We supply coating equipment to battery and thin-film laboratories. They want a benchtop slot-die coating tester with a service arm, to try new inks on short sheets before they book a pilot line.

1. Volume: 60 a year. Works cost: at most €11,000 each.
2. Film: at least 250 × 80 mm of usable film, 10 to 100 µm wet, at up to 100 mm/s. Sheets are foil or glass, 320 × 120 mm, laid by hand and held flat.
3. Heat: sheets up to 150 °C, even within 10 K under the film, and hot within 20 minutes.
4. Ink: 50 ml per filling, up to 100 mPa·s, at up to 5 bar. The head carries a die of 1.2 kg with its ink.
5. Gap: set by hand to 0.01 mm. It must return after every lift.
6. Cleaning: line and die are blown empty with air between inks. Surfaces near the ink are wiped with solvent.
7. Arm: it brings services to the head over its whole travel. No line may drag on the wet sheet.
8. Space: 950 mm wide, 750 mm deep, 950 mm high. Mass at most 85 kg.
9. Supplies: 230 V by an IEC C13 lead, 1,100 W; air at 5 bar and suction at 0.8 bar below the room, both by 6 mm tube.
10. Safety: the operator works at the open machine. No moving part within reach may press a finger with more than 140 N. A stop button ends heat and motion. A power failure must move nothing and release no ink.
11. Service: all mains electrics can be reached from one side, with the machine on its bench.
12. Our shop turns, mills, grinds, welds and assembles. Regular suppliers cast, mould, extrude, forge, print, cut and fold sheet, wind springs, make circuit boards, and harden, coat or anodise.

---

## What the film asks

A coat loses some length at its start and end, and some width at its edges. For 250 × 80 mm of usable film I take a 300 mm stroke and a 100 mm slot.

- Highest flow: 100 × 0.1 × 100 = 1,000 mm³/s, or 60 ml/min.
- Thinnest film: 300 × 100 × 0.01 = 300 mm³, or 0.3 ml.

## What moves, and what feeds it

| Choice | Taken | Alternative | Why it loses |
|---|---|---|---|
| Motion | die on a bridge, plate fixed | moving plate | a 422 mm plate with 327 mm of travel sweeps 749 mm, and its hot leads and suction hose flex at every coat |
| Ink | syringe pump | pressure pot | its flow changes with viscosity |
| Pump's place | on the head | in the base | 1 m of 2 mm bore holds 3.1 ml, ten times the thinnest film |
| Arm | passive, telescopic | rigid link, or motors | a rigid link cannot follow; motors add cost where the bridge already leads |
| Base | folded, welded sheet | casting | 60 a year hardly repay a pattern |

## A bridge that yields to a finger

A 16 × 10 ball screw runs at 600 rpm for 100 mm/s. A belt would be cheaper, but tooth ripple can show in a thin film.

The 200 W servo's rated 0.64 N m would push 2π × 0.64 × 0.9 / 0.01 = 362 N. A ball-detent coupling sealed at 0.24 N m limits this to 136 N. Running should ask about 0.16 N m, still to be tested.

The carriage runs on two 15 mm rails. Tongues reach through slots in the housing to one upright on each side. The 10 mm bed lies on ten lands of the welded base, faced after welding, so that weld distortion does not reach the rails. Screws hold it on six of them.

## Lifting without losing the gap

Air is on hand, so a cylinder lifts the head by 10 mm. With a 20 mm bore and a 10 mm rod it gives π/4 × (20² − 10²) × 0.5 = 118 N. A 25 mm bore would give 206 N.

Weight lowers the head until a micrometer meets a hardened anvil, so air pressure does not set the gap. A spring takes 38 N of the head's 65 N and leaves 27 N on the micrometer. Two screws level the die.

## A hot plate that stays flat

The top is stainless steel for solvents and scratches, but it spreads heat poorly. A 7.5 mm aluminium plate beneath it does the spreading. At 130 K above the room, aluminium outgrows steel by 180 × 130 × 6.3 × 10⁻⁶ = 0.15 mm at the end screws. These pass through 3.8 mm holes under disc springs, so the plates can slip.

Warming about 6 kg of steel, 1.5 kg of aluminium and the heater takes some 620 kJ. At 800 W that is 13 minutes before losses.

The 152 holes under the film form one suction zone. The other 98 may stay open, because they draw through a throttle of 3.5 × 0.3 mm.

## Slot and pump

With a 0.1 mm shim and 17.5 mm from channel to lip, 100 mPa·s at full flow needs 12 × 0.1 × 0.0175 × 10⁻⁶ / (0.1 × 10⁻¹²) = 2.1 bar. A 0.05 mm shim would need eight times that.

The syringe's 28 mm bore has 616 mm² of area, so 100 mm of stroke moves 61.6 ml. Full flow asks 1.6 mm/s; the drive gives 5. Pressure alone asks 308 N, and about 380 N with friction. The stepper gives 0.5 × 2π / 0.002 × 0.25 = 393 N. At stall it reaches about 520 N, against a thrust bearing rated at 2.2 kN.

## An arm that only follows

Between shoulder and wrist the distance runs from 221 to 297 mm. A 42 mm tube slides in a 48 mm one, with over 4 mm spare at each end. Swivels and level pins turn in small ball bearings. The pump motor's lead and the purge tube lie inside as spirals, which take up the slide.

## Pieces

| Family | Material | Process and what it asks |
|---|---|---|
| Base panels, beam floor and covers, trays | 304 | laser, fold, weld; 1 or 1.5 mm sheet |
| Red housing panels | DC01, powder coated | laser, fold; bare metal at the earthing screws |
| Bed, end plates, carriage sides, rear upright | 6061, anodised | mill; the bed's seats in one set-up, and the upright's too |
| Front upright, crossbar | 304 | mill; the upright from two sides, the crossbar from three |
| Vacuum plate | 304 | mill, then grind the top |
| Heater plate | 6061 | laser, drill, mill one face |
| Die halves | 316 | mill, grind; lips ground as a pair |
| Anvil | 420 | mill soft, harden, grind |
| Arm housings, roots, tubes | 6061 | mill or turn |
| Arm bushes | acetal | turn |
| Arm collar | PA12 | nylon powder printing; no tool |
| Gasket, plate seal | silicone | laser from sheet |

Servo, stepper, screws, guides, cylinder, valves, micrometer, syringe and controls are bought.

## Lines and electrics

A chain inside the housing takes two air lines and the head's switch lead to the bridge. Suction has its own fixed way at the front. Ink runs in PTFE.

The drives and the mains units sit on a drawer behind a hatch in the right side, and the mains inlet is in the hatch. The stop button acts through a safety relay, which drops the contactor of heater and servo, takes off the servo's torque, and cuts stepper and valves. Without power the lift valve shuts all its ports, and the ink valve closes.

## Building and servicing it

1. Weld the base, face its lands, and fit the rear and console parts.
2. Build the drive on its bed, and bolt it down.
3. Build the hot plate upside down with its top bars; set it on four levelling sleeves.
4. Add deck, panels, uprights, head, die and pump.
5. Fit the beam, then the arm, whose joints are pressed on the bench.
6. Slide in the wired drawer, plug it up, join the inlet's leads and close the hatch.

For service the drawer needs 615 mm of free bench on the right.

## Check against the brief

| Target | Verdict |
|---|---|
| Volume 60 | met: no piece needs a dedicated mould or casting pattern |
| Cost | not costed: parts and hours must be priced against the €11,000 before release; folded sheet, a passive arm and bought drives serve it |
| Film area | stroke 300, slot 100: met in size; usable edges to be tested |
| 10 to 100 µm | to be tested: the thinnest film takes only 49 full motor steps, so it relies on microstepping |
| 100 mm/s | to be tested: 600 rpm is easy for the servo, but running torque must stay under the coupling's 0.24 N m |
| Sheet held flat | to be tested |
| 150 °C, 10 K, 20 min | to be tested. The open plate can burn the hand that lays a sheet: protection against this has still to be worked out |
| Ink volume | met, 60 ml |
| 5 bar | to be tested: 393 N against 380 N leaves little |
| Die of 1.2 kg | met: 118 N of lift against 31 N of net weight with the head up, where the spring is shorter |
| Gap | missed: the 717 mm ribs that carry the bed's lands may bend by 0.02 mm, twice the step to be set. To bend by only 0.005 mm they must be 28 × ∛4, or about 44 mm, deep instead of 28, and the leads that cross 5 mm beneath them need another way. The bed itself would sag about 0.02 mm between six lands; the four midway halve the span and cut this to 0.02 / 2³ = 0.0025 mm. Heat counts too: from room temperature to 150 °C the two plates grow thicker by (7.5 × 23.6 + 8 × 17.3) × 10⁻⁶ × 130 = 0.04 mm, so the gap must be set anew at each temperature. The return after a lift is to be tested |
| Purging, solvent | purging missed in the tube from the syringe to the ink valve, because the air enters at the valve: it needs a purge port with a non-return valve at the syringe's elbow. Purging of the rest is to be tested; syringe, ink valve, tubes and die are stainless steel or PTFE, where a common plastic could swell. Of the surfaces that are wiped, plate, deck, trays and crossbar are 304; the silicone plate seal and the powder coat must be tried with the inks' solvents |
| Arm | met in reach; line movement to be tested |
| Space | width 834, with the front chain's loop, or 867 with 100 mm for the mains plug at the hatch, and height 842, head up: met. Depth is 633 in the pose drawn; the conduit's bow elsewhere in the travel is to be tested |
| Mass | met by estimate, 70 kg |
| 1,100 W | to be tested: at 0.24 N m and 600 rpm the servo gives only 15 of its 200 W, so 800 + 15 + 60 = 875 W leave 225 W for losses |
| C13 lead, 6 mm tubes | met: a C14 inlet, and 6 mm push-in ports for air and suction |
| 140 N | missed at the syringe pusher, about 520 N at stall, and where the arm's tubes close: they stand askew to the travel, so the bridge's 136 N presses harder along them. Both need a guard. The pusher's must open for the syringe at each filling and clear the wrist, which is only 1 mm behind the raised pusher; the arm's must fit where the outer tube passes the rear upright at about 11 mm, without making a new trap there. The lift's 118 N meets it. The bridge's 136 N leaves only 4 N for the coupling's scatter and for momentum: to be tested. That is too little, so the bridge needs soft sensing edges on both sides that stop it through the safety relay; their lead needs room in the housing's chain. The right edge must stand out past the die, and the suction tube must move left, or the left edge would meet it at the end of each coat |
| Stop, power failure | stop to be tested: the circuit cuts heat and drives. Power failure missed: only trapped air holds the head up, and a leak would let it sink. The cylinder needs a rod lock that springs shut without power, on an air line and valve of its own, since the lift's line stays full; room for the lock under the yoke and for its line in the housing's chain has to be worked out |
| Service | missed in part: servo and heater are inside the housing; the other mains units are reached from the right, and so is the inlet in the hatch, which at the rear would ask for a second side. A question to the buyer: may servo and heater, whose leads unplug there, be reached by opening the housing? |

The die does not reach the left tray or the first 81 mm of the hole field, because the front upright would meet the suction tube. It therefore lifts after a coat and returns to the right tray for priming and purging. The pump has no encoder, so lost steps go unnoticed. If the coupling slips, the bridge must be homed again.

The model below doesn't have the guards, the protection against burns, the sensing edges and rod lock with their lines, the deeper ribs, the syringe's purge port or the moved suction tube yet. They must be in it before release.

design.py (build123d, millimetres) builds the pieces and their assembly, and ends with product, the parts list, where each made piece names the folder of its shop programs. Its other words: bodies: what moves as one, the first standing still; joins: how the copies of a body hold; joints: a tree, each at 0 in the pose drawn; stops: copies that meet at the end of a range; loops: pins that close a linkage; couples: gears, screws, belts and cables; followers: pushed along until they touch; springs: their two ends; cables: drawn only; order: each copy with the way it comes from, and how far; show: about six seconds of the product at work; yearly: how many are made in a year; spec: the ratings, loads, sizes and flows of such a product; drives: what moves each axis; tools: tool points with their payload; unit: two parts of one bought reducer or screw; tolerances: datums, sizes and fits that matter, by piece. Part 1 of 6:

FILE: design.py
"""Benchtop slot-die coating tester with a passive service arm.

A servo and ball screw draw a bridge along a heated vacuum plate. The bridge lifts a head that
carries the die and a syringe pump. The arm follows the head and brings its cable and purge gas.
"""

import math
from functools import cache

from build123d import *


# ---------------------------------------------------------------- standard sizes
PITCH = {2: 0.4, 3: 0.5, 4: 0.7, 5: 0.8, 6: 1.0, 8: 1.25, 10: 1.5}
CLEAR = {2: 2.4, 3: 3.4, 4: 4.5, 5: 5.5, 6: 6.6, 8: 9.0}
COUNTERBORE = {3: 6.5, 4: 8.0, 5: 9.5, 6: 11.0}
CAP_HEAD = {2: (3.8, 1.5), 3: (5.5, 2.5), 4: (7, 3), 5: (8.5, 4), 6: (10, 5)}  # ISO 4762: head, key
BUTTON_HEAD = {3: (5.7, 1.65, 2), 4: (7.6, 2.2, 2.5), 5: (9.5, 2.75, 3), 8: (14, 4.4, 5)}  # ISO 7380: head, height, key
CLINCH = {3: (6.3, 1.5, 4.2), 4: (7.9, 2, 5.4)}  # self-clinching nut: body, height, shank
STANDOFF = {3: 4.2}
NUT = {3: (5.5, 2.4), 4: (7, 3.2), 5: (8, 4.7), 10: (16, 8.4)}  # ISO 4032: flats, height
LOCK_NUT = {6: (10, 5.2, 7)}  # ISO 7040: flats, height of the hexagon, height
HEX_HEAD = {3: (5.5, 2)}  # ISO 4017: flats, height
WASHER = {2: (5, 2.2, 0.3), 5: (10, 5.3, 1)}  # ISO 7089: outside, bore, thickness
BEARINGS = {"626": (6, 10.2, 19, 6), "6801": (12, 14.9, 21, 5), "6804": (20, 23.8, 32, 7)}  # bore, inner ring, outside, width
THRUST_BEARING, THRUST_WASHER_T = (6, 14, 5), 1.5  # F6-14M: bore, outside, height
DRILL_POINT = 0.18  # height of a 140 degree point, in diameters
LEAD_IN = 0.5
PIN_FIT, SEAT_FIT, BUSH_FIT, TUBE_FIT = 0.03, 0.01, 0.04, 0.08  # interference on the diameter
SLIP_FIT = 0.04  # play on the diameter
END_PLAY = 0.1
SPRING_WASHER, LOCK_WASHER, DISC_SPRING = (5.6, 3.1, 1), (8, 4.3, 0.5), (8, 4.2, 0.5)  # outside, bore, fitted height


def grid(us, vs):
    return [(u, v) for u in us for v in vs]


def spaced(count, pitch, centre=0):
    return [centre + pitch * (k - (count - 1) / 2) for k in range(count)]


def pair(half, centre=0):
    return [centre - half, centre + half]


def on_circle(count, radius, start=0):
    return [(radius * math.cos(math.radians(start + k * 360 / count)), radius * math.sin(math.radians(start + k * 360 / count))) for k in range(count)]


# ---------------------------------------------------------------- base: origin on the bench, under its front left corner
BASE_L, BASE_D = 720, 530
UNDERSIDE, LIP, TOP = 62, 110, 240
RECESS_D, RECESS_L, BACK = 125, 386, 480
SKIN, THIN = 1.5, 1
TOP_SEAM = 165  # the three folded panels meet under the red housing
CENTRE_Y = 277  # centre line of the housing
FEET = grid(pair(BASE_L / 2 - 17, BASE_L / 2), pair(BASE_D / 2 - 17, BASE_D / 2))
FOOT_BAR_W, FOOT_BAR_T = 40, 10
FLOOR = UNDERSIDE + SKIN
COVER_HOLES = grid(pair(BASE_L / 2 - 34, BASE_L / 2), spaced(3, 205, BASE_D / 2))
MANIFOLD_X, MANIFOLD_Y, MANIFOLD_H = 15, 217, 22
MANIFOLD_HOLES = [(MANIFOLD_X, y) for y in pair(21, MANIFOLD_Y)]
VACUUM_HOLE = (55, MANIFOLD_Y)
RIB_W, RIB_H, RIB_Y = 10, 28, 80
LAND_L, LAND_H = 24, 1  # the ribs' lands stand through the top and are faced after welding; only they carry the bed
BED_SCREWS_X = [135, 388, 640]
LANDS_X = BED_SCREWS_X + [261.5, 514]  # the lands midway have no screws; they halve the bed's span
HANGERS_X = [130, 340, 550]  # cable hangers on the ribs
DROP_HOLES = grid([60], pair(55, CENTRE_Y))  # cables pass from the base to the housing
TOP_SCREW = (20, 472)
SMALL_GROMMET, LARGE_GROMMET, CABLE_BUSH = 20, 30, (9.5, 7.5, 6)
CHAIN_HOLE = (307, 192)
LEDGE_X, LEDGE_TOP, LEDGE_W, LEDGE_H = (40, 288), 183, 23, 19
LEDGE_HOLES = [(x, 170.5) for x in (78, 262, 281)]
DUCT_HOLES = [(x, 141) for x in (73, 258)]
EARTH_HOLES = [(x, 82) for x in (84, 117)]
SLOPE = Plane((0, 0, LIP), x_dir=(1, 0, 0), z_dir=(0, LIP - TOP, RECESS_D)).location
SCREEN_AT, SCREEN, SCREEN_OPENING, SCREEN_DEPTH = (517, 91), (226, 142), (212, 128), 30
PICTURE = (172, 86)
SCREEN_CLAMPS = grid(pair(97), pair(40))
BUTTON_AT, BUTTON_HOLE = (685, 88), 22.3  # IEC 60947-5-1 panel hole
STOP_AT = (85, 108)  # emergency stop on the right side
HATCH_AT, HATCH, HATCH_LAP = (295, 132), (316, 116), 15  # the electrics draw out through a hatch in the right side
HATCH_HOLES = grid(spaced(3, 150, HATCH_AT[0]), [HATCH_AT[1] + HATCH[1] / 2 + 8]) + grid(pair(HATCH[0] / 2 + 8, HATCH_AT[0]), [100])
INLET_AT, INLET_SCREWS = (415, 150), pair(20)  # the mains inlet is in the hatch, so that all mains units but servo and heater are reached from there
# Fittings of the rear wall, as (x, z)
POSTS_X, POST_Z, POST_W, POST_PORT, BACKING_T = [240, 620], 175, 40, 18, 6
POST_SCREWS_Z = pair(40, POST_Z)
FAN_AT, FAN_HOLES = (520, 172), grid(pair(35.75), pair(35.75))
AIR_Z = 220  # valves, regulator and trap hang outside, away from the mains, with room under the bowls
VALVES, AIR_UNITS = grid(spaced(3, 52, 122), [AIR_Z]), grid([330, 410], [AIR_Z])
AIR_UNIT_SCREWS = pair(17)
AIR_PORT_DROP, AIR_HOLE = 25, 20
VALVE_PORTS = [(-4.5, 2), (4.5, 2), (0, -5)]  # supply, outlet, lead
# Electrical panel, a drawer in two runners: centre, then length, width and height of each unit
RUNNER, RUNNER_Z = (10, 15, 2), FLOOR + FOOT_BAR_T
PANEL_X, PANEL_W, PANEL_T, PANEL_Z = 105, 310, 5, RUNNER_Z + RUNNER[2]
PANEL_FLANGE, PANEL_BEND = (250, 34), 6.5
PANEL_HOLES, PANEL_EARTH = grid(pair(100, HATCH_AT[0]), [100]), (690, 410)
UNITS = {
    "Stepper driver": ((180, 197), (110, 75, 34)),
    "Safety relay": ((290, 202), (45, 90, 70)),
    "Thermocouple module": ((362, 202), (45, 90, 60)),
    "Controller": ((470, 202), (120, 90, 60)),
    "Terminal strip": ((500, 272), (90, 30, 28)),
    "Mains filter": ((610, 258), (70, 45, 30)),
    "Power supply": ((270, 380), (150, 97, 30)),
    "Solid-state relay": ((400, 385), (50, 80, 60)),
    "Contactor": ((475, 385), (45, 75, 70)),
    "Servo drive": ((592, 364), (130, 140, 45)),
}
UNIT_LUG, TERMINAL_STEP, TERMINAL_PITCH = 11, 10, 9
# Every lead from the base ends just behind the hatch: on the plug strip, the board or the servo drive
PLUG_STRIP_AT, PLUG_STRIP, PLUG_ROWS = (688, 320), (30, 84, 24), pair(8)
PLUG_WAYS = dict(zip(["stop", "reset", "serial", "thermocouple", "stepper", "heater", "earth", "mains"], spaced(8, 10)))
BOARD_AT, BOARD, BOARD_T, BOARD_STAND = (615, 195), (110, 64), 1.6, 12
BOARD_HOLES = grid(pair(50), pair(27))
DRIVERS_X = dict(zip(["raise", "lower", "ink", "vacuum", "purge"], spaced(5, 9, -22)))  # one for each valve coil
BOARD_PLUGS = {
    "supply": (-39, -25),
    "relay": (-25, -25),
    "stepper": (-7, -25),
    **dict(zip(["logic", "panel", "fan"], grid(spaced(3, 11, 22), [-25]))),
    "lift": ((DRIVERS_X["raise"] + DRIVERS_X["lower"]) / 2, 25),
    **{name: (DRIVERS_X[name], 25) for name in ("ink", "vacuum", "purge")},
    **dict(zip(["left", "home", "right"], grid(spaced(3, 13, 22), [25]))),
    "limits": (18, 10),
    "head": (39, 10),
    "controller": (29, -6),
}

# ---------------------------------------------------------------- housing: origin on its centre line, at its left end, on the base
HOUSING = Location((0, CENTRE_Y, TOP))
HOUSING_L, HOUSING_W, HOUSING_H, SHEET = 708, 230, 100, 2
INSIDE = HOUSING_W / 2 - SHEET
FRONT_WALL = HOUSING * Pos(0, -INSIDE, 0)
SLOT_L, SLOT_H, SLOT_Z = 604, 18, 18
PANEL_GAP = 1  # under the red panels, which hang from the bars that are levelled
FACE_SCREW_Z = 87
FACE_SCREWS_X = [22, 227, 346, 465, HOUSING_L - 22]
END_SCREWS_Y = pair(98)
DECK_SCREWS = [(21, -98), (21, 98), (393, 101), (HOUSING_L - 21, 98)]
TUBE_HOLE, TUBE_SEAM = (183, 81), 0.5
CHAIN_BRACKET, CHAIN_BRACKET_HOLES = (25, 57, 10), pair(7)  # under the upper end of the front chain
# The drive inside
BED_X, BED_W, BED_T = (115, 660), 180, 10
BED_TOP = LAND_H + BED_T
RAIL_Y, RAIL_Z, RAIL_L, RAIL_X = 62, BED_TOP - 1, 520, 392  # the seats of rails, screw supports and end plates are milled at one level
REBATE, RELIEF = 2, 1  # end plates and uprights are located by a rebate; the step behind it stands clear
WALLS_X = (BED_X[0] + REBATE, BED_X[1] - REBATE)
END_PLATE_T, END_PLATE_H, END_PLATE_SCREWS = 12, 72, pair(40) + pair(72)
WINDOW, WINDOW_Y, WINDOW_Z = (36, 34), 52, 44  # they pass the cables, and a grease gun once the red end is off
RAIL_HOLES = spaced(9, 60)  # size 15 profile rail
BLOCK_H, BLOCK_HOLES, BLOCK_X = 28, grid(pair(13), pair(13)), pair(33)
SCREW_Z, SCREW_LEAD, SCREW_EFFICIENCY = RAIL_Z + 25, 10, 0.9
SERVO_X = WALLS_X[0] - END_PLATE_T
SERVO_HOLES = on_circle(4, 35, 45)  # 60 mm servo face: PCD 70, pilot 50
COUPLING, RELEASE_TORQUE = (32, 44), 0.24  # N m: the coupling lets go before the open bridge can crush a finger; running asks 0.16
COUPLING_X, LOCKNUT_X, FIXED_X, FLOATING_X = 119, 165, 190.5, 630
FIXED_L, FLOATING_L, SUPPORT_W, SUPPORT_SHOULDER = 25, 20, 60, 32.5
FIXED_HOLES, FLOATING_HOLES = grid(pair(6.5), pair(23)), grid([0], pair(23))
NUT_HOLES = on_circle(4, 19, 45)  # DIN 69051 ball nut 16 x 10
BRACKET, BRACKET_HOLES = (40, 52, 40), grid(pair(12), pair(20))
CARRIAGE_X, STROKE, PARK = 504, (-255, 45), 72  # the die coats over the stroke; it is primed and parked over the right tray
OVERRUN, LIMIT_PAST = 6, 2  # past each end: the buffer, and before it the limit switch
TRAVEL = (STROKE[0] - OVERRUN, PARK + OVERRUN)
SIDE_L, SIDE_Y, SIDE_WEB, SIDE_HOLES = 128, (43, 92), 12, pair(33)
NUT_SHIM = 1  # chosen at assembly, so that the nut runs on the screw's axis
SIDE_TOP = SCREW_Z + BRACKET[2] / 2 + NUT_SHIM
TONGUE_X, TONGUE_Z, TONGUE_W, TONGUE_T, TONGUE_END, TONGUE_HOLES = 20, 19, 50, 12, 122, pair(13)
WEB_Y = SIDE_Y[1] - SIDE_WEB / 2
CROSS_T = 10
BUFFER_D, BUFFER_L, BUFFER_SPOTS = 12, 12, grid(pair(85), [25])  # they stand end-on to the carriage, and the end plates back them
BUFFER_SPACER_L = CARRIAGE_X + TRAVEL[0] - SIDE_L / 2 - BUFFER_L - WALLS_X[0]
LIMITS_X = (CARRIAGE_X + STROKE[0] - LIMIT_PAST - BRACKET[0] / 2, CARRIAGE_X + PARK + LIMIT_PAST + BRACKET[0] / 2)
SENSORS, SENSOR_H = grid([LIMITS_X[0], LIMITS_X[0] + 40, LIMITS_X[1]], [35]), 15  # they face the nut bracket across 2
BED_CLIPS = grid([345, 490], [30])
# The travel chain rolls between the red front and the carriage: width, height, bend radius
TRAVEL_CHAIN, TRAVEL_CHAIN_Y, CHAIN_LINE_Z = (18, 10, 28), -103, 5.5
CHAIN_END_L, CHAIN_END_HOLES, CHAIN_FOOT_X, CHAIN_HEAD_X = 24, [-18, -7], 262, -42
CHAIN_FOOT_HOLES = [(CHAIN_FOOT_X + x, TRAVEL_CHAIN_Y) for x in CHAIN_END_HOLES]
CHAIN_HEAD_HOLES = [(CHAIN_HEAD_X + x, TRAVEL_CHAIN_Y) for x in CHAIN_END_HOLES]
CARRIER_SCREWS, CARRIER_SHELF = grid([-57, -40], [42]), 15.5
SENSOR_HOLES = [(x + dx, y) for x, y in SENSORS for dx in pair(8)]
BAR_W, BAR_T = 50, 20
BAR_Z = HOUSING_H - SHEET - BAR_T
BAR_SCREW_Y, BAR_EARTH = 100, (80, -80)
BAR_HOLES = grid([WALLS_X[0] - END_PLATE_T / 2, WALLS_X[1] + END_PLATE_T / 2], pair(BAR_SCREW_Y))
JACK_HEX, JACK_THREAD, BAR_SCREW_SUNK = (13, 4), 8, 5.2  # four M10 x 1 sleeves set the plate parallel to the travel; the screws through them lock it
SHIELD_X, SHIELD_W = (190, 600), 144
SHIELD_HOLES = grid([SHIELD_X[0] + 10, SHIELD_X[1] - 10], pair(67))

# ---------------------------------------------------------------- vacuum plate: origin in the middle of its underside
TABLE_X, TABLE_Y = 393, -12
TABLE = HOUSING * Location((TABLE_X, TABLE_Y, HOUSING_H))
PLATE_L, PLATE_W, PLATE_T = 422, 200, 22
HOLES_X, HOLES_Y, VACUUM_BORE = spaced(25, 15), spaced(10, 15), 1
TRAY, TRAYS = (98, 168, 20), [(130, -24), (656, -24)]
# Its underside
SKIRT, POCKET_H, HEATER_PLATE_T = 8, 14, 7.5  # the heater plate is aluminium, and spreads the heat
SLIP_HOLE, PLATE_SPRING = 3.8, (8, 3.2, 1.1)  # it grows 0.15 more than the steel at each end, and slips under sprung screws, so that it does not bow it
HEATER_Z = POCKET_H - HEATER_PLATE_T
SEAL_W, SEAL_T, SEAL_REBATE = 2.5, 2, (2.5, 1.8)  # it is bonded into a rebate of the plate with 250 C silicone, and its lip presses on the deck round the slit
GROOVE_W, GROOVE_DEPTH = 6, 2
# The holes under the film are one vacuum zone; the others draw through a throttle, so that they may stay open
FILM_COLUMNS, FILM_ROWS, OUTER_COLUMNS = HOLES_X[6:], HOLES_Y[1:-1], HOLES_X[:6]
THROTTLE, THROTTLE_AT = (18, 3.5, 0.3), ((OUTER_COLUMNS[-1] + FILM_COLUMNS[0]) / 2, FILM_ROWS[3])
GASKET, GASKET_W, GASKET_T, GASKET_GROOVE = (374, 148), 1.5, 1.5, 1.2  # a narrow ring of 40 Shore A, so that the sprung screws seat the heater plate; it lies against its groove's inner wall
PLATE_SCREWS = grid(spaced(5, 90), pair(86))
POST_HOLES, INSULATOR_H, INSULATOR_SUNK = grid(pair(150), pair(83)), 16, 7.5
HEATER, HEATER_SCREWS = (400, 150, 4), grid(spaced(4, 120), pair(60))
VACUUM_PORT, PROBE_AT, EARTH_AT = (0, -30), (-20, 10), (-196, 40)
CUTOUT_AT, CUTOUT_HOLES, TERMINAL_AT, TERMINAL_SUNK = (90, 10), pair(12), (0, 52), 6

# ---------------------------------------------------------------- bridge
CARRIAGE = HOUSING * Location((CARRIAGE_X, 0, 0))
UPRIGHT_FOOT = 8  # bottom edge to the screws in the tongue
UPRIGHT_Y, UPRIGHT_Z = TONGUE_END - REBATE, TONGUE_Z - UPRIGHT_FOOT
FRONT = CARRIAGE * Location((-TONGUE_X, -UPRIGHT_Y, UPRIGHT_Z))  # middle of the inner bottom edge
REAR = CARRIAGE * Location((TONGUE_X, UPRIGHT_Y, UPRIGHT_Z))
FRONT_W, FRONT_T, FRONT_H = 60, 10, 213
REAR_W, REAR_T, REAR_H = 38, 24, 394
SHEATH_Z, SHEATH_LIP_X, SHEATH_FACE_Z = 94, -13.5, 342
SHEATH_SCREWS_Z, SHEATH_SIDE_Y, SHEATH_BACK_X, CAP_SCREW = [311, 387], 12, -14, (-3, 11)
LIFT, LIFT_Z = 10, 141  # stroke, and the middle of the guide blocks
FRONT_RAIL_X, FRONT_RAIL_Z, FRONT_RAIL_L = 17, 153, 80
REAR_RAIL_X, REAR_RAIL_Z, REAR_RAIL_L = -5, 226, 230
LIFT_RAIL_PITCH, GUIDE_H, GUIDE_HOLES = 40, 16, grid(pair(12.5), pair(10))  # size 15 miniature rail
RAIL_SEAT = 1  # milled with the rebate, so that each rail stands square to its tongue
LIFT_OUT = GUIDE_H - RAIL_SEAT
BRACKET_T, BRACKET_DROP = 8, 24
FRONT_BRACKET = FRONT * Location((FRONT_RAIL_X, LIFT_OUT, LIFT_Z - BRACKET_DROP))
REAR_BRACKET = REAR * Location((REAR_RAIL_X, -LIFT_OUT, LIFT_Z - BRACKET_DROP))
FRONT_FOOT_HOLES, REAR_FOOT_HOLES = [(0, 45), (0, 75)], [(0, -23), (0, -53)]
# A spring beside the rear upright takes 38 N of the head's 65 N, and with it the moment about the micrometer
SPRING_D, SPRING_WIRE, SPRING_COILS, SPRING_FREE, SPRING_L = 13, 1.4, 50, 92, 180
ANCHOR_D, ANCHOR_EYE, SPRING_ARM_W = 4, 8, 12
SPRING_AT = (REAR_W / 2 + ANCHOR_EYE, 17)
SPRING_Z = LIFT_Z - BRACKET_DROP + (BRACKET_T + ANCHOR_D) / 2
MICROMETER_X, MICROMETER_OUT, MICROMETER_Z = -17, 22, 174
MICROMETER = FRONT * Location((MICROMETER_X, -MICROMETER_OUT, MICROMETER_Z))
MICROMETER_ARM_HOLES = pair(4.5, -9)
ANVIL_TOP, ANVIL_H, ANVIL_HOLES = 143, 18, pair(4.5, -9)
HOSE_BRACKET = FRONT * Location((-11, -FRONT_T, 34))
HOSE_BRACKET_HOLES, HOSE_CLAMP_SCREW = grid(pair(6.5), [10]), (0, -10)
YOKE_Z, YOKE_T, YOKE_SCREWS = 201, 16, pair(17)
YOKE = FRONT * Location((0, 0, YOKE_Z))
GAUGE_AT, DIAL_AT, GAUGE_RISE, GAUGE_D = (-16, 38), (12, 38), 29, 47
YOKE_ARM_X, YOKE_ARM_Z, ROD_AT = (18, 40), (17, 29), (29, 95)
SPEED_VALVE = FRONT * Location((-37, 10, 167))
SPEED_VALVE_SCREW = (15, 26)

# ---------------------------------------------------------------- head: origin under the middle of the crossbar's front end
HEAD = FRONT_BRACKET * Location((10, 36, BRACKET_T))
CROSSBAR_W, CROSSBAR_L, CROSSBAR_H, CROSSBAR_LIP = 50, 160, 33, (14, 207)
CYLINDER_AT, CYLINDER, CYLINDER_STAND, CYLINDER_HOLES = (2, 44), (38, 60, 40), 7, grid(pair(14), pair(24))
BARREL = HEAD * Location((*CYLINDER_AT, CROSSBAR_H + CYLINDER_STAND))
CYLINDER_BORE, CYLINDER_ROD, AIR_BAR = 20, 10, 5  # small enough not to hurt a finger under the yoke
LIFT_SWITCHES = [(2, 22), (10, 34)]  # head up and head down, in grooves of the cylinder
# Slot die on the right of the crossbar: origin at the middle of its lip, 1 above the plate
DIE_Y, DIE_DROP, DIE_T, DIE_W, SHIM_T, SLOT_W = 57, 13, 13, 124, 0.1, 100
DIE = HEAD * Location((CROSSBAR_W / 2 + DIE_T, DIE_Y, -DIE_DROP))
DIE_H, DIE_BACK_H, DIE_LAND, DIE_BOLT_Z = 33, 52, 1, 39
# The die hangs on two pins by two levelling screws, which keep their setting when it comes off; two bolts then clamp it
DIE_BOLTS, HANGER_PINS = grid(pair(19), [DIE_BOLT_Z]), grid(pair(45), [DIE_BOLT_Z])
HANGER_D, HANGER_L, HANGER_FIT, LEVEL_SCREW_L = 5, 20, 0.02, 16
LEVEL_SCREWS = [(-DIE_T / 2, y) for y, _ in HANGER_PINS]
DIE_SCREWS = grid(pair(18), [28.5]) + grid(pair(56), [17, 28.5])
DIE_PINS, DIE_PIN_SEAT = grid(pair(47), [28.5]), 3.01  # reamed through both halves; the lips are then ground as one, pinned and screwed together
INLET_Z, CHANNEL_W, CHANNEL_DEPTH = 20, 5, 2  # the channel is level: it loses 0.3 % of the pressure that the slot takes

# ---------------------------------------------------------------- dosing unit: origin on the lead screw's axis, on the crossbar
DOSING_AT = (16, 127)
DOSING = HEAD * Location((*DOSING_AT, CROSSBAR_H))
DOSE, DOSE_LEAD = (-40, 60), 2
STAND, STAND_H, STANDS_Y, STAND_X, STAND_HOLES = (42, 13), 23, [-44, -8], -14, pair(15)
STAND_SCREWS = [(STAND_X + dx, y) for y in STANDS_Y for dx in STAND_HOLES]
FOOTPLATE_T, PILLAR_SEAT = 9, 7
PILLARS = [(-11, 13), (-21, -23), (-11, -45), (35, -11)]
PILLAR_Z = STAND_H + FOOTPLATE_T + PILLAR_SEAT
SHELF_Z, SHELF_T, INK_VALVE_AT = 56, 6, (-31, -52)
SHELF_BACK, SHELF_RIGHT = -15, -3
HOLDER_Z, HOLDER_T, HOLDER_LEFT, HOLDER_RIGHT, HOLDER_FRONT = 136, 14, -43, 43, -57
HOLDER_TOP = HOLDER_Z + HOLDER_T
JUNCTION_Y, CLIP_Y = -47, -13
SYRINGE_AT, SYRINGE_D, SYRINGE_DEPTH = (18, -35), 32, 91
SYRINGE_SEAT = SYRINGE_D / 2 + 0.1
SADDLE_T, SADDLE_GAP, SADDLE_SCREWS_X = 6, 1, pair(20.5, SYRINGE_AT[0])  # two thumb screws press a saddle on the barrel
LUER_Z, ELBOW_Z = -97, -111  # ISO 80369-7 Luer lock and its elbow
COLUMN_AT, COLUMN_W = (-29, 0), 25
MID_Z, MID_T, SPACER_H, MOTOR_PLATE_T = 311, 8, 36, 6
MOTOR_Z = MID_Z + MID_T + SPACER_H + MOTOR_PLATE_T
STEPPER_HOLES = grid(pair(15.5), pair(15.5))  # NEMA 17 face
RODS, ROD_SUNK = grid([0], pair(16)), 5
PUSHER_Z, PUSHER_T, DOSE_NUT_HOLES = 225, 10, grid(pair(8), [0])
BUSH_D, LINEAR_BUSH_L, GUIDE_BOSS = 15, 24, (19, 33)  # a third bush under the rear one makes the guide 59 long, so that the offset syringe cannot cock it
DOSE_SENSORS_Z = [PUSHER_Z + DOSE[0] + 1, PUSHER_Z + PUSHER_T + DOSE[1] - 1]  # set in the column's slot to trip 1 before each stop
SCREW_BEARING_D, SCREW_BEARING_W = BEARINGS["626"][2:]
THRUST_SUNK, SCREW_END, SCREW_RELIEF = 3, 25, 1  # the screw pulls on a thrust bearing under the holder; its upper shoulder stays clear
SWIVEL_AT, SWIVEL_SPIGOT = (-1, 41), (12, 4)

# ---------------------------------------------------------------- rear beam: origin at its front left bottom corner
BEAM_AT, BEAM_L, BEAM_W, BEAM_H = (127, 455, 326), 663, 140, 87
BEAM = Location(BEAM_AT)
END_BAR, BEAM_SCREW_IN, BEAM_SCREW_Z = (25, 20), 16, 74
BEAM_END_HOLES = grid(pair(54, BEAM_W / 2), [BEAM_SCREW_Z])
BEAM_SIDE_HOLES = grid([BEAM_SCREW_IN, BEAM_L - BEAM_SCREW_IN], [BEAM_SCREW_Z])
STRIP_AT, STRIP, STRIP_HOLES, STRIP_PAD = (162, 55), (194, 9, 3), pair(68), (9, 1)
STRIP_TIP, STRIP_BUMPER = (20, 15), (10, 3)
POST_BOTTOM, POST_CAP, POST_CAP_HOLES = 115, (70, 80, 5), grid(pair(28), pair(30))  # the posts that carry the beam
POST_CAPS = [(x - BEAM_AT[0], BACK + POST_W / 2 - BEAM_AT[1]) for x in POSTS_X]
PEDESTAL_AT, PEDESTAL_HOLES, DOUBLER_T = (267, 91), on_circle(6, 30.5, 15), 4
CARRIER_HOLE, CABLE_HOLE, BULKHEAD_D = (467, 107), (620, 100), 16  # the arm's lead is plugged in at the first
UNION_AT = (172, 35)
# Cable chains: width, height, pitch of the links
FRONT_CHAIN, BEAM_CHAIN = (20, 15, 18), (18, 14, 17)
CHAIN_LUG, CHAIN_SPACER = 6, 5
FRONT_CHAIN_AT, FRONT_CHAIN_R, FRONT_CHAIN_RUNS = (13, 111, 238), 47.5, (255, 120)
BEAM_CHAIN_AT, BEAM_CHAIN_RUNS = (16, 35, BEAM_H / 2), (48, 130)
BEAM_CHAIN_R = (BEAM_H + BEAM_CHAIN[1]) / 2 + CHAIN_SPACER
REAR_CHAIN_AT, REAR_CHAIN_L = (325, 128, BEAM_H), 289

# ---------------------------------------------------------------- arm
PEDESTAL = BEAM * Location((*PEDESTAL_AT, BEAM_H))
PEDESTAL_H, PEDESTAL_D, HUB_D, HUB_H, HUB_STEP, FLANGE_D, FLANGE_T = 82, 43, 54, 39, 22, 68, 8
SHOULDER_H, NECK_L, NECK_D, SPINDLE_IN = 117, 34, 44, 10
LOWER_R, UPPER_R, HALF_WIDTH, LOWER_CAP_D, UPPER_CAP_D = 30, 32, 26, 42, 47
KNUCKLE_X, KNUCKLE_R, KNUCKLE_TOP, WRIST_H = 44, 14, 15, 303
PURGE_ANGLE, PURGE_R, PURGE_Z, PURGE_H, PURGE_SADDLE = 165, 36, 48, 33, 3
# Inside the joints
POCKET, POCKET_R, POCKET_DEPTH, POCKET_ANGLE = (46, 22), 6.5, 12, 47
TONGUE, ROOT_GAP, JOINT_BEARING_Y, JOINT_SEAT = 20, 0.6, 14, BEARINGS["6801"][2] - SEAT_FIT
SNAP_RING, SNAP_GROOVE = (21.8, 18.3, 1), 1.1  # bore snap ring SB 21 as fitted: outside, inside, width
SWIVEL_BEARINGS_Z = [40, PEDESTAL_H - 7]
KNUCKLE_BEARINGS_Z = [-UPPER_R + 1, KNUCKLE_TOP - 6]
OUTER_D, OUTER_BORE, INNER_D, INNER_BORE = 48, 45, 42, 38
ROOT_L, ROOT_SPIGOT, ROOT_PORT, ROOT_FLAT, OUTER_L = 52, 10, 44, 21.5, 126
ROOT_PANEL, ROOT_PANEL_Z = (13, 15, 2, 0.5), 40  # sunk in the flat: length, width, corner, depth
UPPER_ROOT_L, UPPER_SPIGOT, UPPER_PORTS, ROOT_SCREW_Z, ROOT_TAP = 40, 16, grid([13.2], pair(4.2)), 32, 4.5
INNER_L, SLEEVE_L, BUSH_L, BUSH_FLANGE, BUSH_SCREW, SLEEVE_PIN = 111, 16, 14, 2, 6, 7  # the link steps down by 3 and slides, where a rigid one would stop the bridge
SLEEVE_PIN_L = 3  # the sleeve's pins end flush with the inner tube's bore, where the lead and the purge tube slide
COLLAR_D, COLLAR_H, SOCKET_ANGLE, SOCKET_L, CONDUIT_D = 57, 9, 90, 14, 12
# The motor's lead and the purge tube are set as spirals in the tubes, and rubber grips and lines each of their ports
LINE_D, UPPER_PORT_D, LINER_L, COIL_R, COIL_ENDS = 4, 5.5, 28, 15, (84, 86)
PIN_COLLAR, NECK_SCREW_Z = 14.5, -29
CAP_SPIGOT, CAP_RING, CAP_GROOVE = (20.9, 5), (20.5, 1.5), (23.3, 2, 1.6)  # an O-ring holds each cap: its bore and cord; its groove's diameter, width and depth under the face
DRUM_SCREW, SCOOP, SCOOP_R, CAP_DIMPLE = (25.5, 190), (19, 30, -36), 14, (-6, -3)

SHOULDER_AT = (PEDESTAL * Location((0, 0, SHOULDER_H))).position
KNUCKLE_AT = (DOSING * Location((*SWIVEL_AT, WRIST_H))).position
SPAN = KNUCKLE_AT - SHOULDER_AT
AZIMUTH = math.degrees(math.atan2(SPAN.Y, SPAN.X))
REACH = math.hypot(SPAN.X, SPAN.Y) - KNUCKLE_X
ELEVATION, ARM_L = math.degrees(math.atan2(SPAN.Z, REACH)), math.hypot(REACH, SPAN.Z)
TURRET = Location(SHOULDER_AT, (0, 0, AZIMUTH))
ARM = TURRET * Rot(0, 90 - ELEVATION, 0)
WRIST = TURRET * Location((REACH, 0, SPAN.Z))
INNER = ARM * Location((0, 0, ARM_L), (180, 0, 0))
SLEEVE_END = ARM_L - UPPER_ROOT_L - INNER_L - BUSH_FLANGE
TELESCOPE = (ROOT_L + ROOT_SPIGOT - SLEEVE_END, ROOT_L + OUTER_L - BUSH_L - SLEEVE_END - SLEEVE_L)

UP, DOWN, LEFT, RIGHT, FORE, AFT = (0, 0, 1), (0, 0, -1), (-1, 0, 0), (1, 0, 0), (0, -1, 0), (0, 1, 0)
ALONG_X = Rot(0, 90, 0)
HALF_TURN = Rot(0, 0, 180)
CUT = Mode.SUBTRACT
STANDING, HANGING = (Align.CENTER, Align.CENTER, Align.MIN), (Align.CENTER, Align.CENTER, Align.MAX)


# ================================================================ places on faces: z points out of the face
def facing(way, points):
    return [Plane(p, x_dir=AFT if way[0] else RIGHT, z_dir=way).location for p in points]


def top(z, spots):
    return facing(UP, [(x, y, z) for x, y in spots])


def under(z, spots):
    return facing(DOWN, [(x, y, z) for x, y in spots])


def front(y, spots):
    return facing(FORE, [(x, y, z) for x, z in spots])


def back(y, spots):
    return facing(AFT, [(x, y, z) for x, z in spots])


def left(x, spots):
    return facing(LEFT, [(x, y, z) for y, z in spots])


def right(x, spots):
    return facing(RIGHT, [(x, y, z) for y, z in spots])


def shifted(spots, by):
    return [(u + by[0], v + by[1]) for u, v in spots]


def within(frame, places):
    return [frame * place for place in places]


def seen_from(frame, places):
    return within(frame.inverse(), places)


def raised(places, by):
    return [place * Pos(0, 0, by) for place in places]


# ================================================================ sketches and features
def outline(*corners):
    """A closed outline through (u, v) or (u, v, corner radius)."""
    with BuildSketch() as sketch:
        Polygon(*[corner[:2] for corner in corners], align=None)
        for u, v, radius in (corner for corner in corners if len(corner) > 2):
            fillet(sketch.vertices().sort_by_distance((u, v, 0))[0], radius)
    return sketch.sketch


def rectangle(width, height, radius=0, at=(0, 0)):
    with BuildSketch() as sketch, Locations(at):
        if not radius:
            Rectangle(width, height)
        elif 2 * radius >= min(width, height):
            SlotOverall(max(width, height), min(width, height), rotation=0 if width > height else 90)
        else:
            RectangleRounded(width, height, radius)
    return sketch.sketch


def polygon(flats, sides=6, rotation=0):
    with BuildSketch() as sketch:
        RegularPolygon(flats / 2, sides, major_radius=False, rotation=rotation)
    return sketch.sketch


def folded(points, thickness, radius=None):
    """Section of a folded sheet that lies to the left of the points; the inner radius is one thickness, unless it is given."""
    radius = radius or thickness
    line = [Vector(*p) for p in points]
    ways = [(b - a).normalized() for a, b in zip(line, line[1:])]
    across = [Vector(-way.Y, way.X) for way in ways]
    near, far = [points[0]], [tuple(line[0] + across[0] * thickness)[:2]]
    for p, way, onward, n, m in zip(line[1:], ways, ways[1:], across, across[1:]):
        q, outside = p + (n + m) * (thickness / (1 + n.dot(m))), way.cross(onward).Z > 0
        near.append((p.X, p.Y, radius + thickness if outside else radius))
        far.append((q.X, q.Y, radius if outside else radius + thickness))
    return outline(*near, points[-1], tuple(line[-1] + across[-1] * thickness)[:2], *far[::-1])


def extrude_x(section, x0, x1, mode=Mode.ADD):
    extrude(Plane.YZ.offset(x0) * section, x1 - x0, dir=RIGHT, mode=mode)


def extrude_y(section, y0, y1, mode=Mode.ADD):
    extrude(Plane.XZ.offset(-y0) * section, y1 - y0, dir=AFT, mode=mode)


def extrude_z(section, z0, z1, mode=Mode.ADD):
    extrude(Plane.XY.offset(z0) * section, z1 - z0, dir=UP, mode=mode)


def turned(*corners, mode=Mode.ADD):
    """A revolve about Z of an outline through (radius, z)."""
    revolve(Plane.XZ * outline(*corners), Axis.Z, mode=mode)


def block(x0, x1, y0, y1, z0, z1, mode=Mode.ADD):
    with Locations((x0, y0, z0)):
        Box(x1 - x0, y1 - y0, z1 - z0, align=Align.MIN, mode=mode)


def disc(diameter, z0, z1, mode=Mode.ADD):
    with Locations((0, 0, z0)):
        Cylinder(diameter / 2, z1 - z0, align=STANDING, mode=mode)


def boss(places, diameter, height):
    with Locations(*places):
        Cylinder(diameter / 2, height, align=STANDING)


def drill(places, diameter, depth):
    with Locations(*places):
        Cylinder(diameter / 2, depth, align=HANGING, mode=CUT)


def drill_blind(places, diameter, depth):
    drill(places, diameter, depth)
    with Locations(*raised(places, -depth)):
        Cone(0, diameter / 2, diameter * DRILL_POINT, align=HANGING, mode=CUT)


def tap_blind(places, size, depth, pitch=None):
    pitch = pitch or PITCH[size]
    drill_blind(places, size - pitch, depth + 2 * pitch)
    drill(places, size, depth)


def counterbore(places, size, sunk, depth):
    drill(places, CLEAR[size], depth)
    drill(places, COUNTERBORE[size], sunk)


def lead_in(places, diameter, size=LEAD_IN):
    with Locations(*places):
        Cone(diameter / 2, diameter / 2 + size, size, align=HANGING, mode=CUT)


def threads(places, size, depth, male=False, pitch=None):
    """The threads of a bought piece, from each place inward."""
    return [{"male": male, "d": size, "pitch": pitch or PITCH[size], "from": tuple(p.position), "to": tuple((p * Pos(0, 0, -depth)).position)} for p in places]


ORIGIN = [(0, 0)]


# ================================================================ standard parts
@cache
def make_fastener(standard):
    kind, size = standard.split(" M")
    d, *rest = map(int, size.split("x"))
    with BuildPart() as part:
        if kind == "ISO4032":
            extrude_z(polygon(NUT[d][0]), 0, NUT[d][1])
            disc(d, 0, NUT[d][1], CUT)
        elif kind == "ISO7040":
            flats, hexagon, height = LOCK_NUT[d]
            extrude_z(polygon(flats), 0, hexagon)
            disc(flats - 0.6, hexagon, height)
            disc(d, 0, height, CUT)
        elif kind == "ISO7089":
            outside, bore, thickness = WASHER[d]
            disc(outside, 0, thickness)
            disc(bore, 0, thickness, CUT)
        elif kind == "STANDOFF":
            disc(STANDOFF[d], 0, rest[0])
            disc(d, 0, rest[0], CUT)
        elif kind == "CLINCH":
            body, height, shank = CLINCH[d]
            turned((d / 2, -0.9), (shank / 2, -0.9), (shank / 2, 0), (body / 2, 0), (body / 2, height), (d / 2, height))
        else:
            disc(d, -rest[0], 0)
            if kind == "ISO4762":
                head, key = CAP_HEAD[d]
                turned((0, 0), (head / 2, 0), (head / 2, 0.9 * d), (0.45 * head, d), (0, d))
                extrude_z(polygon(key), 0.45 * d, d, CUT)
            elif kind == "ISO4017":
                extrude_z(polygon(HEX_HEAD[d][0]), 0, HEX_HEAD[d][1])
            elif kind == "ISO7380":
                head, height, key = BUTTON_HEAD[d]
                turned((0, 0), (head / 2, 0), (head / 2, 0.2 * height), (0.33 * head, height), (0, height))
                extrude_z(polygon(key), 0.3 * height, height, CUT)
            else:
                extrude_z(polygon(d / 2), -0.4 * d, 0, CUT)
    return part.part


@cache
def make_ring(outside, bore, length):
    """A spacer, washer, bush or bearing ring on z = 0."""
    with BuildPart() as part:
        disc(outside, 0, length)
        disc(bore, 0, length, CUT)
    return part.part


def make_inner_ring(bearing):
    bore, ring, _, width = BEARINGS[bearing]
    return make_ring(ring, bore, width)


def make_outer_ring(bearing):
    _, ring, outside, width = BEARINGS[bearing]
    return make_ring(outside, ring + 0.5, width)


@cache
def make_grommet(hole):
    r = hole / 2
    with BuildPart() as part:
        turned((r - 2, -SKIN - 2), (r + 1, -SKIN - 2), (r + 1, -SKIN), (r, -SKIN), (r, 0), (r + 3, 0), (r + 3, 3, 2), (r - 2, 3))
    return part.part


@cache
def make_tube_fitting(tube):
    with BuildPart() as part:
        disc(10, -6, 0)
        extrude_z(polygon(14), 0, 7)
        disc(12, 7, 16)
        disc(tube + 0.2, -6, 16, CUT)
    return part.part


# ================================================================ base
BASE_BACK = [(BASE_D, UNDERSIDE), (BASE_D, LIP), (BACK, LIP), (BACK, TOP)]
RECESS_FRONT = [(RECESS_D, TOP), (RECESS_D, LIP), (0, LIP), (0, UNDERSIDE)]
CONSOLE_FRONT = [(RECESS_D, TOP), (0, LIP), (0, UNDERSIDE)]
BED_HOLES = grid(BED_SCREWS_X, pair(RIB_Y))
INLET_HOLES = [(INLET_AT[0] + dx, INLET_AT[1]) for dx in INLET_SCREWS]
AIR_UNIT_HOLES = [(x + dx, z) for x, z in VALVES + AIR_UNITS for dx in AIR_UNIT_SCREWS]
FRONT_CHAIN_SCREW = (FRONT_CHAIN_AT[0] + FRONT_CHAIN_RUNS[0] + CHAIN_LUG, FRONT_CHAIN_AT[1])


@cache
def make_rear_panel():
    with BuildPart() as part:
        extrude_x(folded([*BASE_BACK, (TOP_SEAM, TOP)], SKIN), SKIN, BASE_L - SKIN)
        for spot in shifted(grid(LANDS_X, pair(RIB_Y)), (0, CENTRE_Y)):  # slots for the ribs' lands
            extrude_z(rectangle(LAND_L + 0.4, RIB_W + 0.4, at=spot), TOP - SKIN, TOP, CUT)
        drill(within(HOUSING, top(0, CHAIN_FOOT_HOLES)), CLINCH[3][2], SKIN)
        drill(top(TOP, [TOP_SCREW]), CLEAR[3], SKIN)
        drill(top(TOP, DROP_HOLES), LARGE_GROMMET, SKIN)
        drill(back(BACK, grid(POSTS_X, POST_SCREWS_Z)), CLEAR[6], SKIN)
        drill(back(BACK, grid(POSTS_X, [POST_Z])), POST_PORT, SKIN)
        drill(back(BACK, shifted(FAN_HOLES, FAN_AT)), CLEAR[4], SKIN)
        drill(back(BACK, AIR_UNIT_HOLES), CLINCH[4][2], SKIN)
        drill(back(BACK, shifted(VALVES + AIR_UNITS, (0, -AIR_PORT_DROP))), AIR_HOLE, SKIN)
        for dz in spaced(9, 8):  # fan guard
            extrude_y(rectangle(2 * math.sqrt(37**2 - dz**2), 4.5, 2.25, (FAN_AT[0], FAN_AT[1] + dz)), BACK - SKIN, BACK, CUT)
    return part.part


@cache
def make_recess_panel():
    with BuildPart() as part:
        extrude_x(folded([(TOP_SEAM, TOP), *RECESS_FRONT], SKIN), SKIN, RECESS_L)
        drill(front(RECESS_D, [CHAIN_HOLE]), SMALL_GROMMET, SKIN)
        drill(front(RECESS_D, LEDGE_HOLES) + top(LIP, EARTH_HOLES), CLEAR[4], SKIN)
        drill(front(RECESS_D, DUCT_HOLES), CLEAR[5], SKIN)
    return part.part


@cache
def make_console_panel():
    with BuildPart() as part:
        extrude_x(folded([(TOP_SEAM, TOP), *CONSOLE_FRONT], SKIN), RECESS_L, BASE_L - SKIN)
        extrude(SLOPE * rectangle(*SCREEN_OPENING, 1, SCREEN_AT), -SKIN, mode=CUT)
        drill(within(SLOPE, top(0, [BUTTON_AT])), BUTTON_HOLE, SKIN)
    return part.part


@cache
def make_console_cheek():
    wall, floor = RECESS_D + SKIN, LIP - SKIN
    with BuildPart() as part:
        extrude_x(outline((3, floor), (wall, floor), (wall, TOP - 2.4), (RECESS_D - 0.1, TOP - 2.4), (3, LIP + 0.9)), 0, SKIN)
    return part.part


def side_outline(front_edge):
    corners = [*BASE_BACK, *front_edge]
    hollow = [(BACK, LIP), (RECESS_D, LIP)]
    return outline(corners[0], *[(*c, SKIN if c in hollow else 2 * SKIN) for c in corners[1:-1]], corners[-1])


@cache
def make_left_side():
    with BuildPart() as part:
        extrude_x(side_outline(RECESS_FRONT), 0, SKIN)
    return part.part


@cache
def make_right_side():
    with BuildPart() as part:
        extrude_x(side_outline(CONSOLE_FRONT), 0, SKIN)
        drill(right(SKIN, [STOP_AT]), BUTTON_HOLE, SKIN)
        extrude_x(rectangle(*HATCH, 2, HATCH_AT), 0, SKIN, CUT)
        drill(right(SKIN, HATCH_HOLES), CLINCH[4][2], SKIN)
    return part.part


@cache
def make_service_hatch():
    z0, z1 = UNDERSIDE + 2, HATCH_AT[1] + HATCH[1] / 2 + HATCH_LAP
    with BuildPart() as part:
        extrude_x(rectangle(HATCH[0] + 2 * HATCH_LAP, z1 - z0, 7, (HATCH_AT[0], (z0 + z1) / 2)), 0, SKIN)
        drill(right(SKIN, HATCH_HOLES + PANEL_HOLES), CLEAR[4], SKIN)
        extrude_x(rectangle(28, 48, 1, INLET_AT), 0, SKIN, CUT)
        drill(right(SKIN, INLET_HOLES), CLEAR[3], SKIN)
    return part.part


@cache
def make_panel_runner():
    """A channel, with its back on z = 0."""
    width, height, wall = RUNNER
    with BuildPart() as part:
        block(SKIN, BASE_L - SKIN, -width / 2, width / 2, 0, height)
        block(SKIN, BASE_L - SKIN, wall - width / 2, width / 2 - wall, wall, height, CUT)
    return part.part

@cache
def make_base_rib(land=LAND_H):
    """Its origin lies on the base's top."""
    with BuildPart() as part:
        block(SKIN, BASE_L - SKIN, -RIB_W / 2, RIB_W / 2, -SKIN - RIB_H, -SKIN)
        with Locations(*[(x, 0, -SKIN) for x in LANDS_X]):
            Box(LAND_L, RIB_W, SKIN + land, align=STANDING)
        drill_blind(top(land, grid(BED_SCREWS_X, [0])), 5 - PITCH[5], land + 10)
        drill(top(land, grid(BED_SCREWS_X, [0])), 5, land + 8)
    return part.part


@cache
def make_cable_hanger():
    """It clips on a rib's lower edge, which is its origin; the cables lie in the loop beside the rib."""
    with BuildPart() as part:
        extrude_x(rectangle(RIB_W + 4, 16, 1, (0, 6)), -6, 6)
        extrude_x(rectangle(30, 26, 6, (RIB_W / 2 + 15, 11)), -6, 6)
        extrude_x(rectangle(26, 22, 4, (RIB_W / 2 + 15, 11)), -6, 6, CUT)
        block(-6, 6, -RIB_W / 2, RIB_W / 2, 0, 14, CUT)
    return part.part


@cache
def make_foot_bar():
    with BuildPart() as part:
        block(SKIN, SKIN + FOOT_BAR_W, SKIN, BASE_D - SKIN, 0, FOOT_BAR_T)
        drill(under(0, FEET[:2]), 10, FOOT_BAR_T)
        drill(under(0, COVER_HOLES[:3] + MANIFOLD_HOLES), 4, FOOT_BAR_T)
    return part.part


@cache
def make_backing_plate():
    with BuildPart() as part:
        extrude_y(rectangle(POST_W, 104, 3), -BACKING_T, 0)
        drill(back(0, ORIGIN), POST_PORT, BACKING_T)
        drill(back(0, [(0, z - POST_Z) for z in POST_SCREWS_Z]), 6, BACKING_T)
    return part.part


@cache
def make_bottom_cover():
    with BuildPart() as part:
        extrude_z(rectangle(BASE_L - 55, BASE_D - 6, 4, (BASE_L / 2, BASE_D / 2)), 0, SKIN)
        drill(under(0, COVER_HOLES), CLEAR[4], SKIN)
        drill(under(0, [VACUUM_HOLE]), SMALL_GROMMET, SKIN)
        with BuildSketch(), Locations((230, 70)), GridLocations(12, 1, 20, 1):  # air inlet
            SlotOverall(70, 5, rotation=90)
        extrude(amount=SKIN, mode=CUT)
    return part.part


def unit_lugs(name):
    return grid(pair(UNITS[name][1][0] / 2 + UNIT_LUG / 2), [0])


PLUG_STRIP_LUGS = grid([0], pair(PLUG_STRIP[1] / 2 + UNIT_LUG / 2))
UNIT_HOLES = [hole for name, (spot, _) in UNITS.items() for hole in shifted(unit_lugs(name), spot)] + shifted(PLUG_STRIP_LUGS, PLUG_STRIP_AT)


@cache
def make_electrical_panel():
    """Its flange is its handle, and the hatch is screwed to it."""
    (y0, y1), end = pair(PANEL_W / 2, HATCH_AT[0]), BASE_L - PANEL_T - PANEL_BEND
    with BuildPart() as part:
        extrude_z(outline((PANEL_X, y0, 8), (end, y0, 2), (end, y1, 2), (PANEL_X, y1, 8)), 0, PANEL_T)
        extrude_y(folded([(end - 10, 0), (BASE_L, 0), (BASE_L, PANEL_FLANGE[1])], PANEL_T, PANEL_BEND), *pair(PANEL_FLANGE[0] / 2, HATCH_AT[0]))
        drill(right(BASE_L, shifted(PANEL_HOLES, (0, -PANEL_Z))), 4, PANEL_T)
        drill(under(0, UNIT_HOLES + [PANEL_EARTH]), 4, PANEL_T)
        drill(under(0, shifted(BOARD_HOLES, BOARD_AT)), STANDOFF[3], PANEL_T)
    return part.part


@cache
def make_plug_strip():
    width, length, height = PLUG_STRIP
    with BuildPart() as part:
        extrude_z(rectangle(width, length, 1.5), 0, height)
        extrude_z(rectangle(16, length + 2 * UNIT_LUG, 2), 0, 2)
        drill(top(2, PLUG_STRIP_LUGS), CLEAR[4], 2)
        drill(top(height, grid(PLUG_ROWS, PLUG_WAYS.values())), 7, 5)
    return part.part


def terminals(name):
    length, width, _ = UNITS[name][1]
    return [(x, 6 - width / 2) for x in spaced(min(length // TERMINAL_PITCH, 10), TERMINAL_PITCH)]


@cache
def make_unit(name):
    """A bought unit on the electrical panel: case, two lugs, a row of terminals, cooling slots."""
    length, width, height = UNITS[name][1]
    with BuildPart() as part:
        extrude_z(rectangle(length, width, 1.5), 0, height)
        extrude_z(rectangle(length + 2 * UNIT_LUG, 16, 2), 0, 2)
        drill(top(2, unit_lugs(name)), CLEAR[4], 2)
        block(-length / 2, length / 2, -width / 2, 12 - width / 2, height - TERMINAL_STEP, height, CUT)
        drill(top(height - TERMINAL_STEP, terminals(name)), 7, 5)
        if width > 76:
            with Locations((0, 6, height)), GridLocations(8, 1, length // 8 - 1, 1):
                Box(3, width - 30, 4, align=HANGING, mode=CUT)
    return part.part


@cache
def make_interface_board():
    with BuildPart() as part:
        extrude_z(rectangle(*BOARD), 0, BOARD_T)
        drill(under(0, BOARD_HOLES), 3.2, BOARD_T)
    return part.part


@cache
def make_foot_pad():
    with BuildPart() as part:
        turned((0, 0), (33, 0, 1), (33, 9, 2), (11, 26), (9, 26), (9, 30), (0, 30))
        disc(10, 16, 30, CUT)
    return part.part


@cache
def make_foot_stud():
    with BuildPart() as part:
        turned((0, 16), (5, 16), (5, 30), (9, 30), (9, 40, 1), (5, 40), (5, 84), (0, 84))
    return part.part


@cache
def make_touch_panel():
    with BuildPart() as part:
        extrude_z(rectangle(*SCREEN, 5), 2, 6)
        chamfer(part.edges().group_by(Axis.Z)[-1], 1.5)
        extrude_z(rectangle(SCREEN[0] - 2, SCREEN[1] - 2, 4), 0, 2)  # its sealing strip
        extrude_z(rectangle(SCREEN[0] - 10, SCREEN[1] - 10, 2), 5.6, 6, CUT)  # the front foil lies sunk in its frame
        extrude_z(rectangle(*PICTURE), 4, 6, CUT)
        extrude_z(rectangle(SCREEN_OPENING[0] - 2, SCREEN_OPENING[1] - 2, 2), -SCREEN_DEPTH, 0)
        drill(under(-SCREEN_DEPTH, SCREEN_CLAMPS), 4, 8)
        block(-20, 20, -56, -44, -SCREEN_DEPTH, 8 - SCREEN_DEPTH, CUT)  # supply and serial sockets
    return part.part


@cache
def make_touch_glass():
    with BuildPart() as part:
        extrude_z(rectangle(*PICTURE), 4, 5.2)
    return part.part


@cache
def make_panel_clamp():
    """A strap clamp: heel on the touch panel's back, toe on the console's sheet."""
    with BuildPart() as part:
        extrude_y(outline((-9, 0), (-6, 0), (-6, -0.8), (9.5, -0.8), (9.5, SCREEN_DEPTH - SKIN), (16, SCREEN_DEPTH - SKIN), (16, -3), (-9, -3)), -6, 6)
        drill(top(0, ORIGIN), CLEAR[4], 3)
    return part.part


@cache
def make_switch_body():
    with BuildPart() as part:
        turned((0, -45), (10, -45), (10, -14), (11, -14), (11, 0), (14, 0), (14, 8), (0, 8))
    return part.part


@cache
def make_button_bezel():
    with BuildPart() as part:
        turned((12, 8), (15.5, 8), (15.5, 12), (14.9, 12), (14.9, 13), (15.5, 13), (15.5, 18, 2), (12, 18))
    return part.part


@cache
def make_button_cap():
    with BuildPart() as part:
        turned((0, 8), (11.8, 8), (11.8, 18.5, 1), (0, 18.5))
    return part.part


@cache
def make_stop_cap():
    with BuildPart() as part:
        turned((0, 8), (10, 8), (10, 20), (20, 20), (20, 30, 6), (0, 32))
    return part.part


@cache
def make_ring_nut(size):
    with BuildPart() as part:
        extrude_z(polygon(size + 5, 8), -SKIN - 5, -SKIN)
        disc(size, -SKIN - 5, -SKIN, CUT)
    return part.part


@cache
def make_mains_inlet():
    with BuildPart() as part:
        extrude_z(rectangle(50, 56, 4), 0, 3)
        extrude_z(rectangle(27, 47, 2), -26, 0)
        extrude_z(outline((-12, -21), (12, -21), (12, -10), (7, -5), (-7, -5), (-12, -10)), -14, 3, CUT)  # IEC 60320 C14
        block(-10, 10, -2, 6, 3, 4)  # fuse drawer
        block(-9, 9, 10, 21, 3, 7)  # rocker
        drill(top(3, grid(INLET_SCREWS, [0])), CLEAR[3], 3)
    return part.part


@cache
def make_fan():
    with BuildPart() as part:
        extrude_z(rectangle(80, 80, 5), 0, 25)
        disc(76, 3, 25, CUT)
        disc(72, 0, 3, CUT)
        disc(32, 0, 23)
        with Locations((0, 0, 1.5)), PolarLocations(25, 4, 45):
            Box(26, 3, 3)
        with Locations((0, 0, 13)), PolarLocations(25, 7):
            Box(22, 1.2, 20, rotation=(40, 0, 0))
        drill(under(0, FAN_HOLES), CLEAR[4], 25)
    return part.part
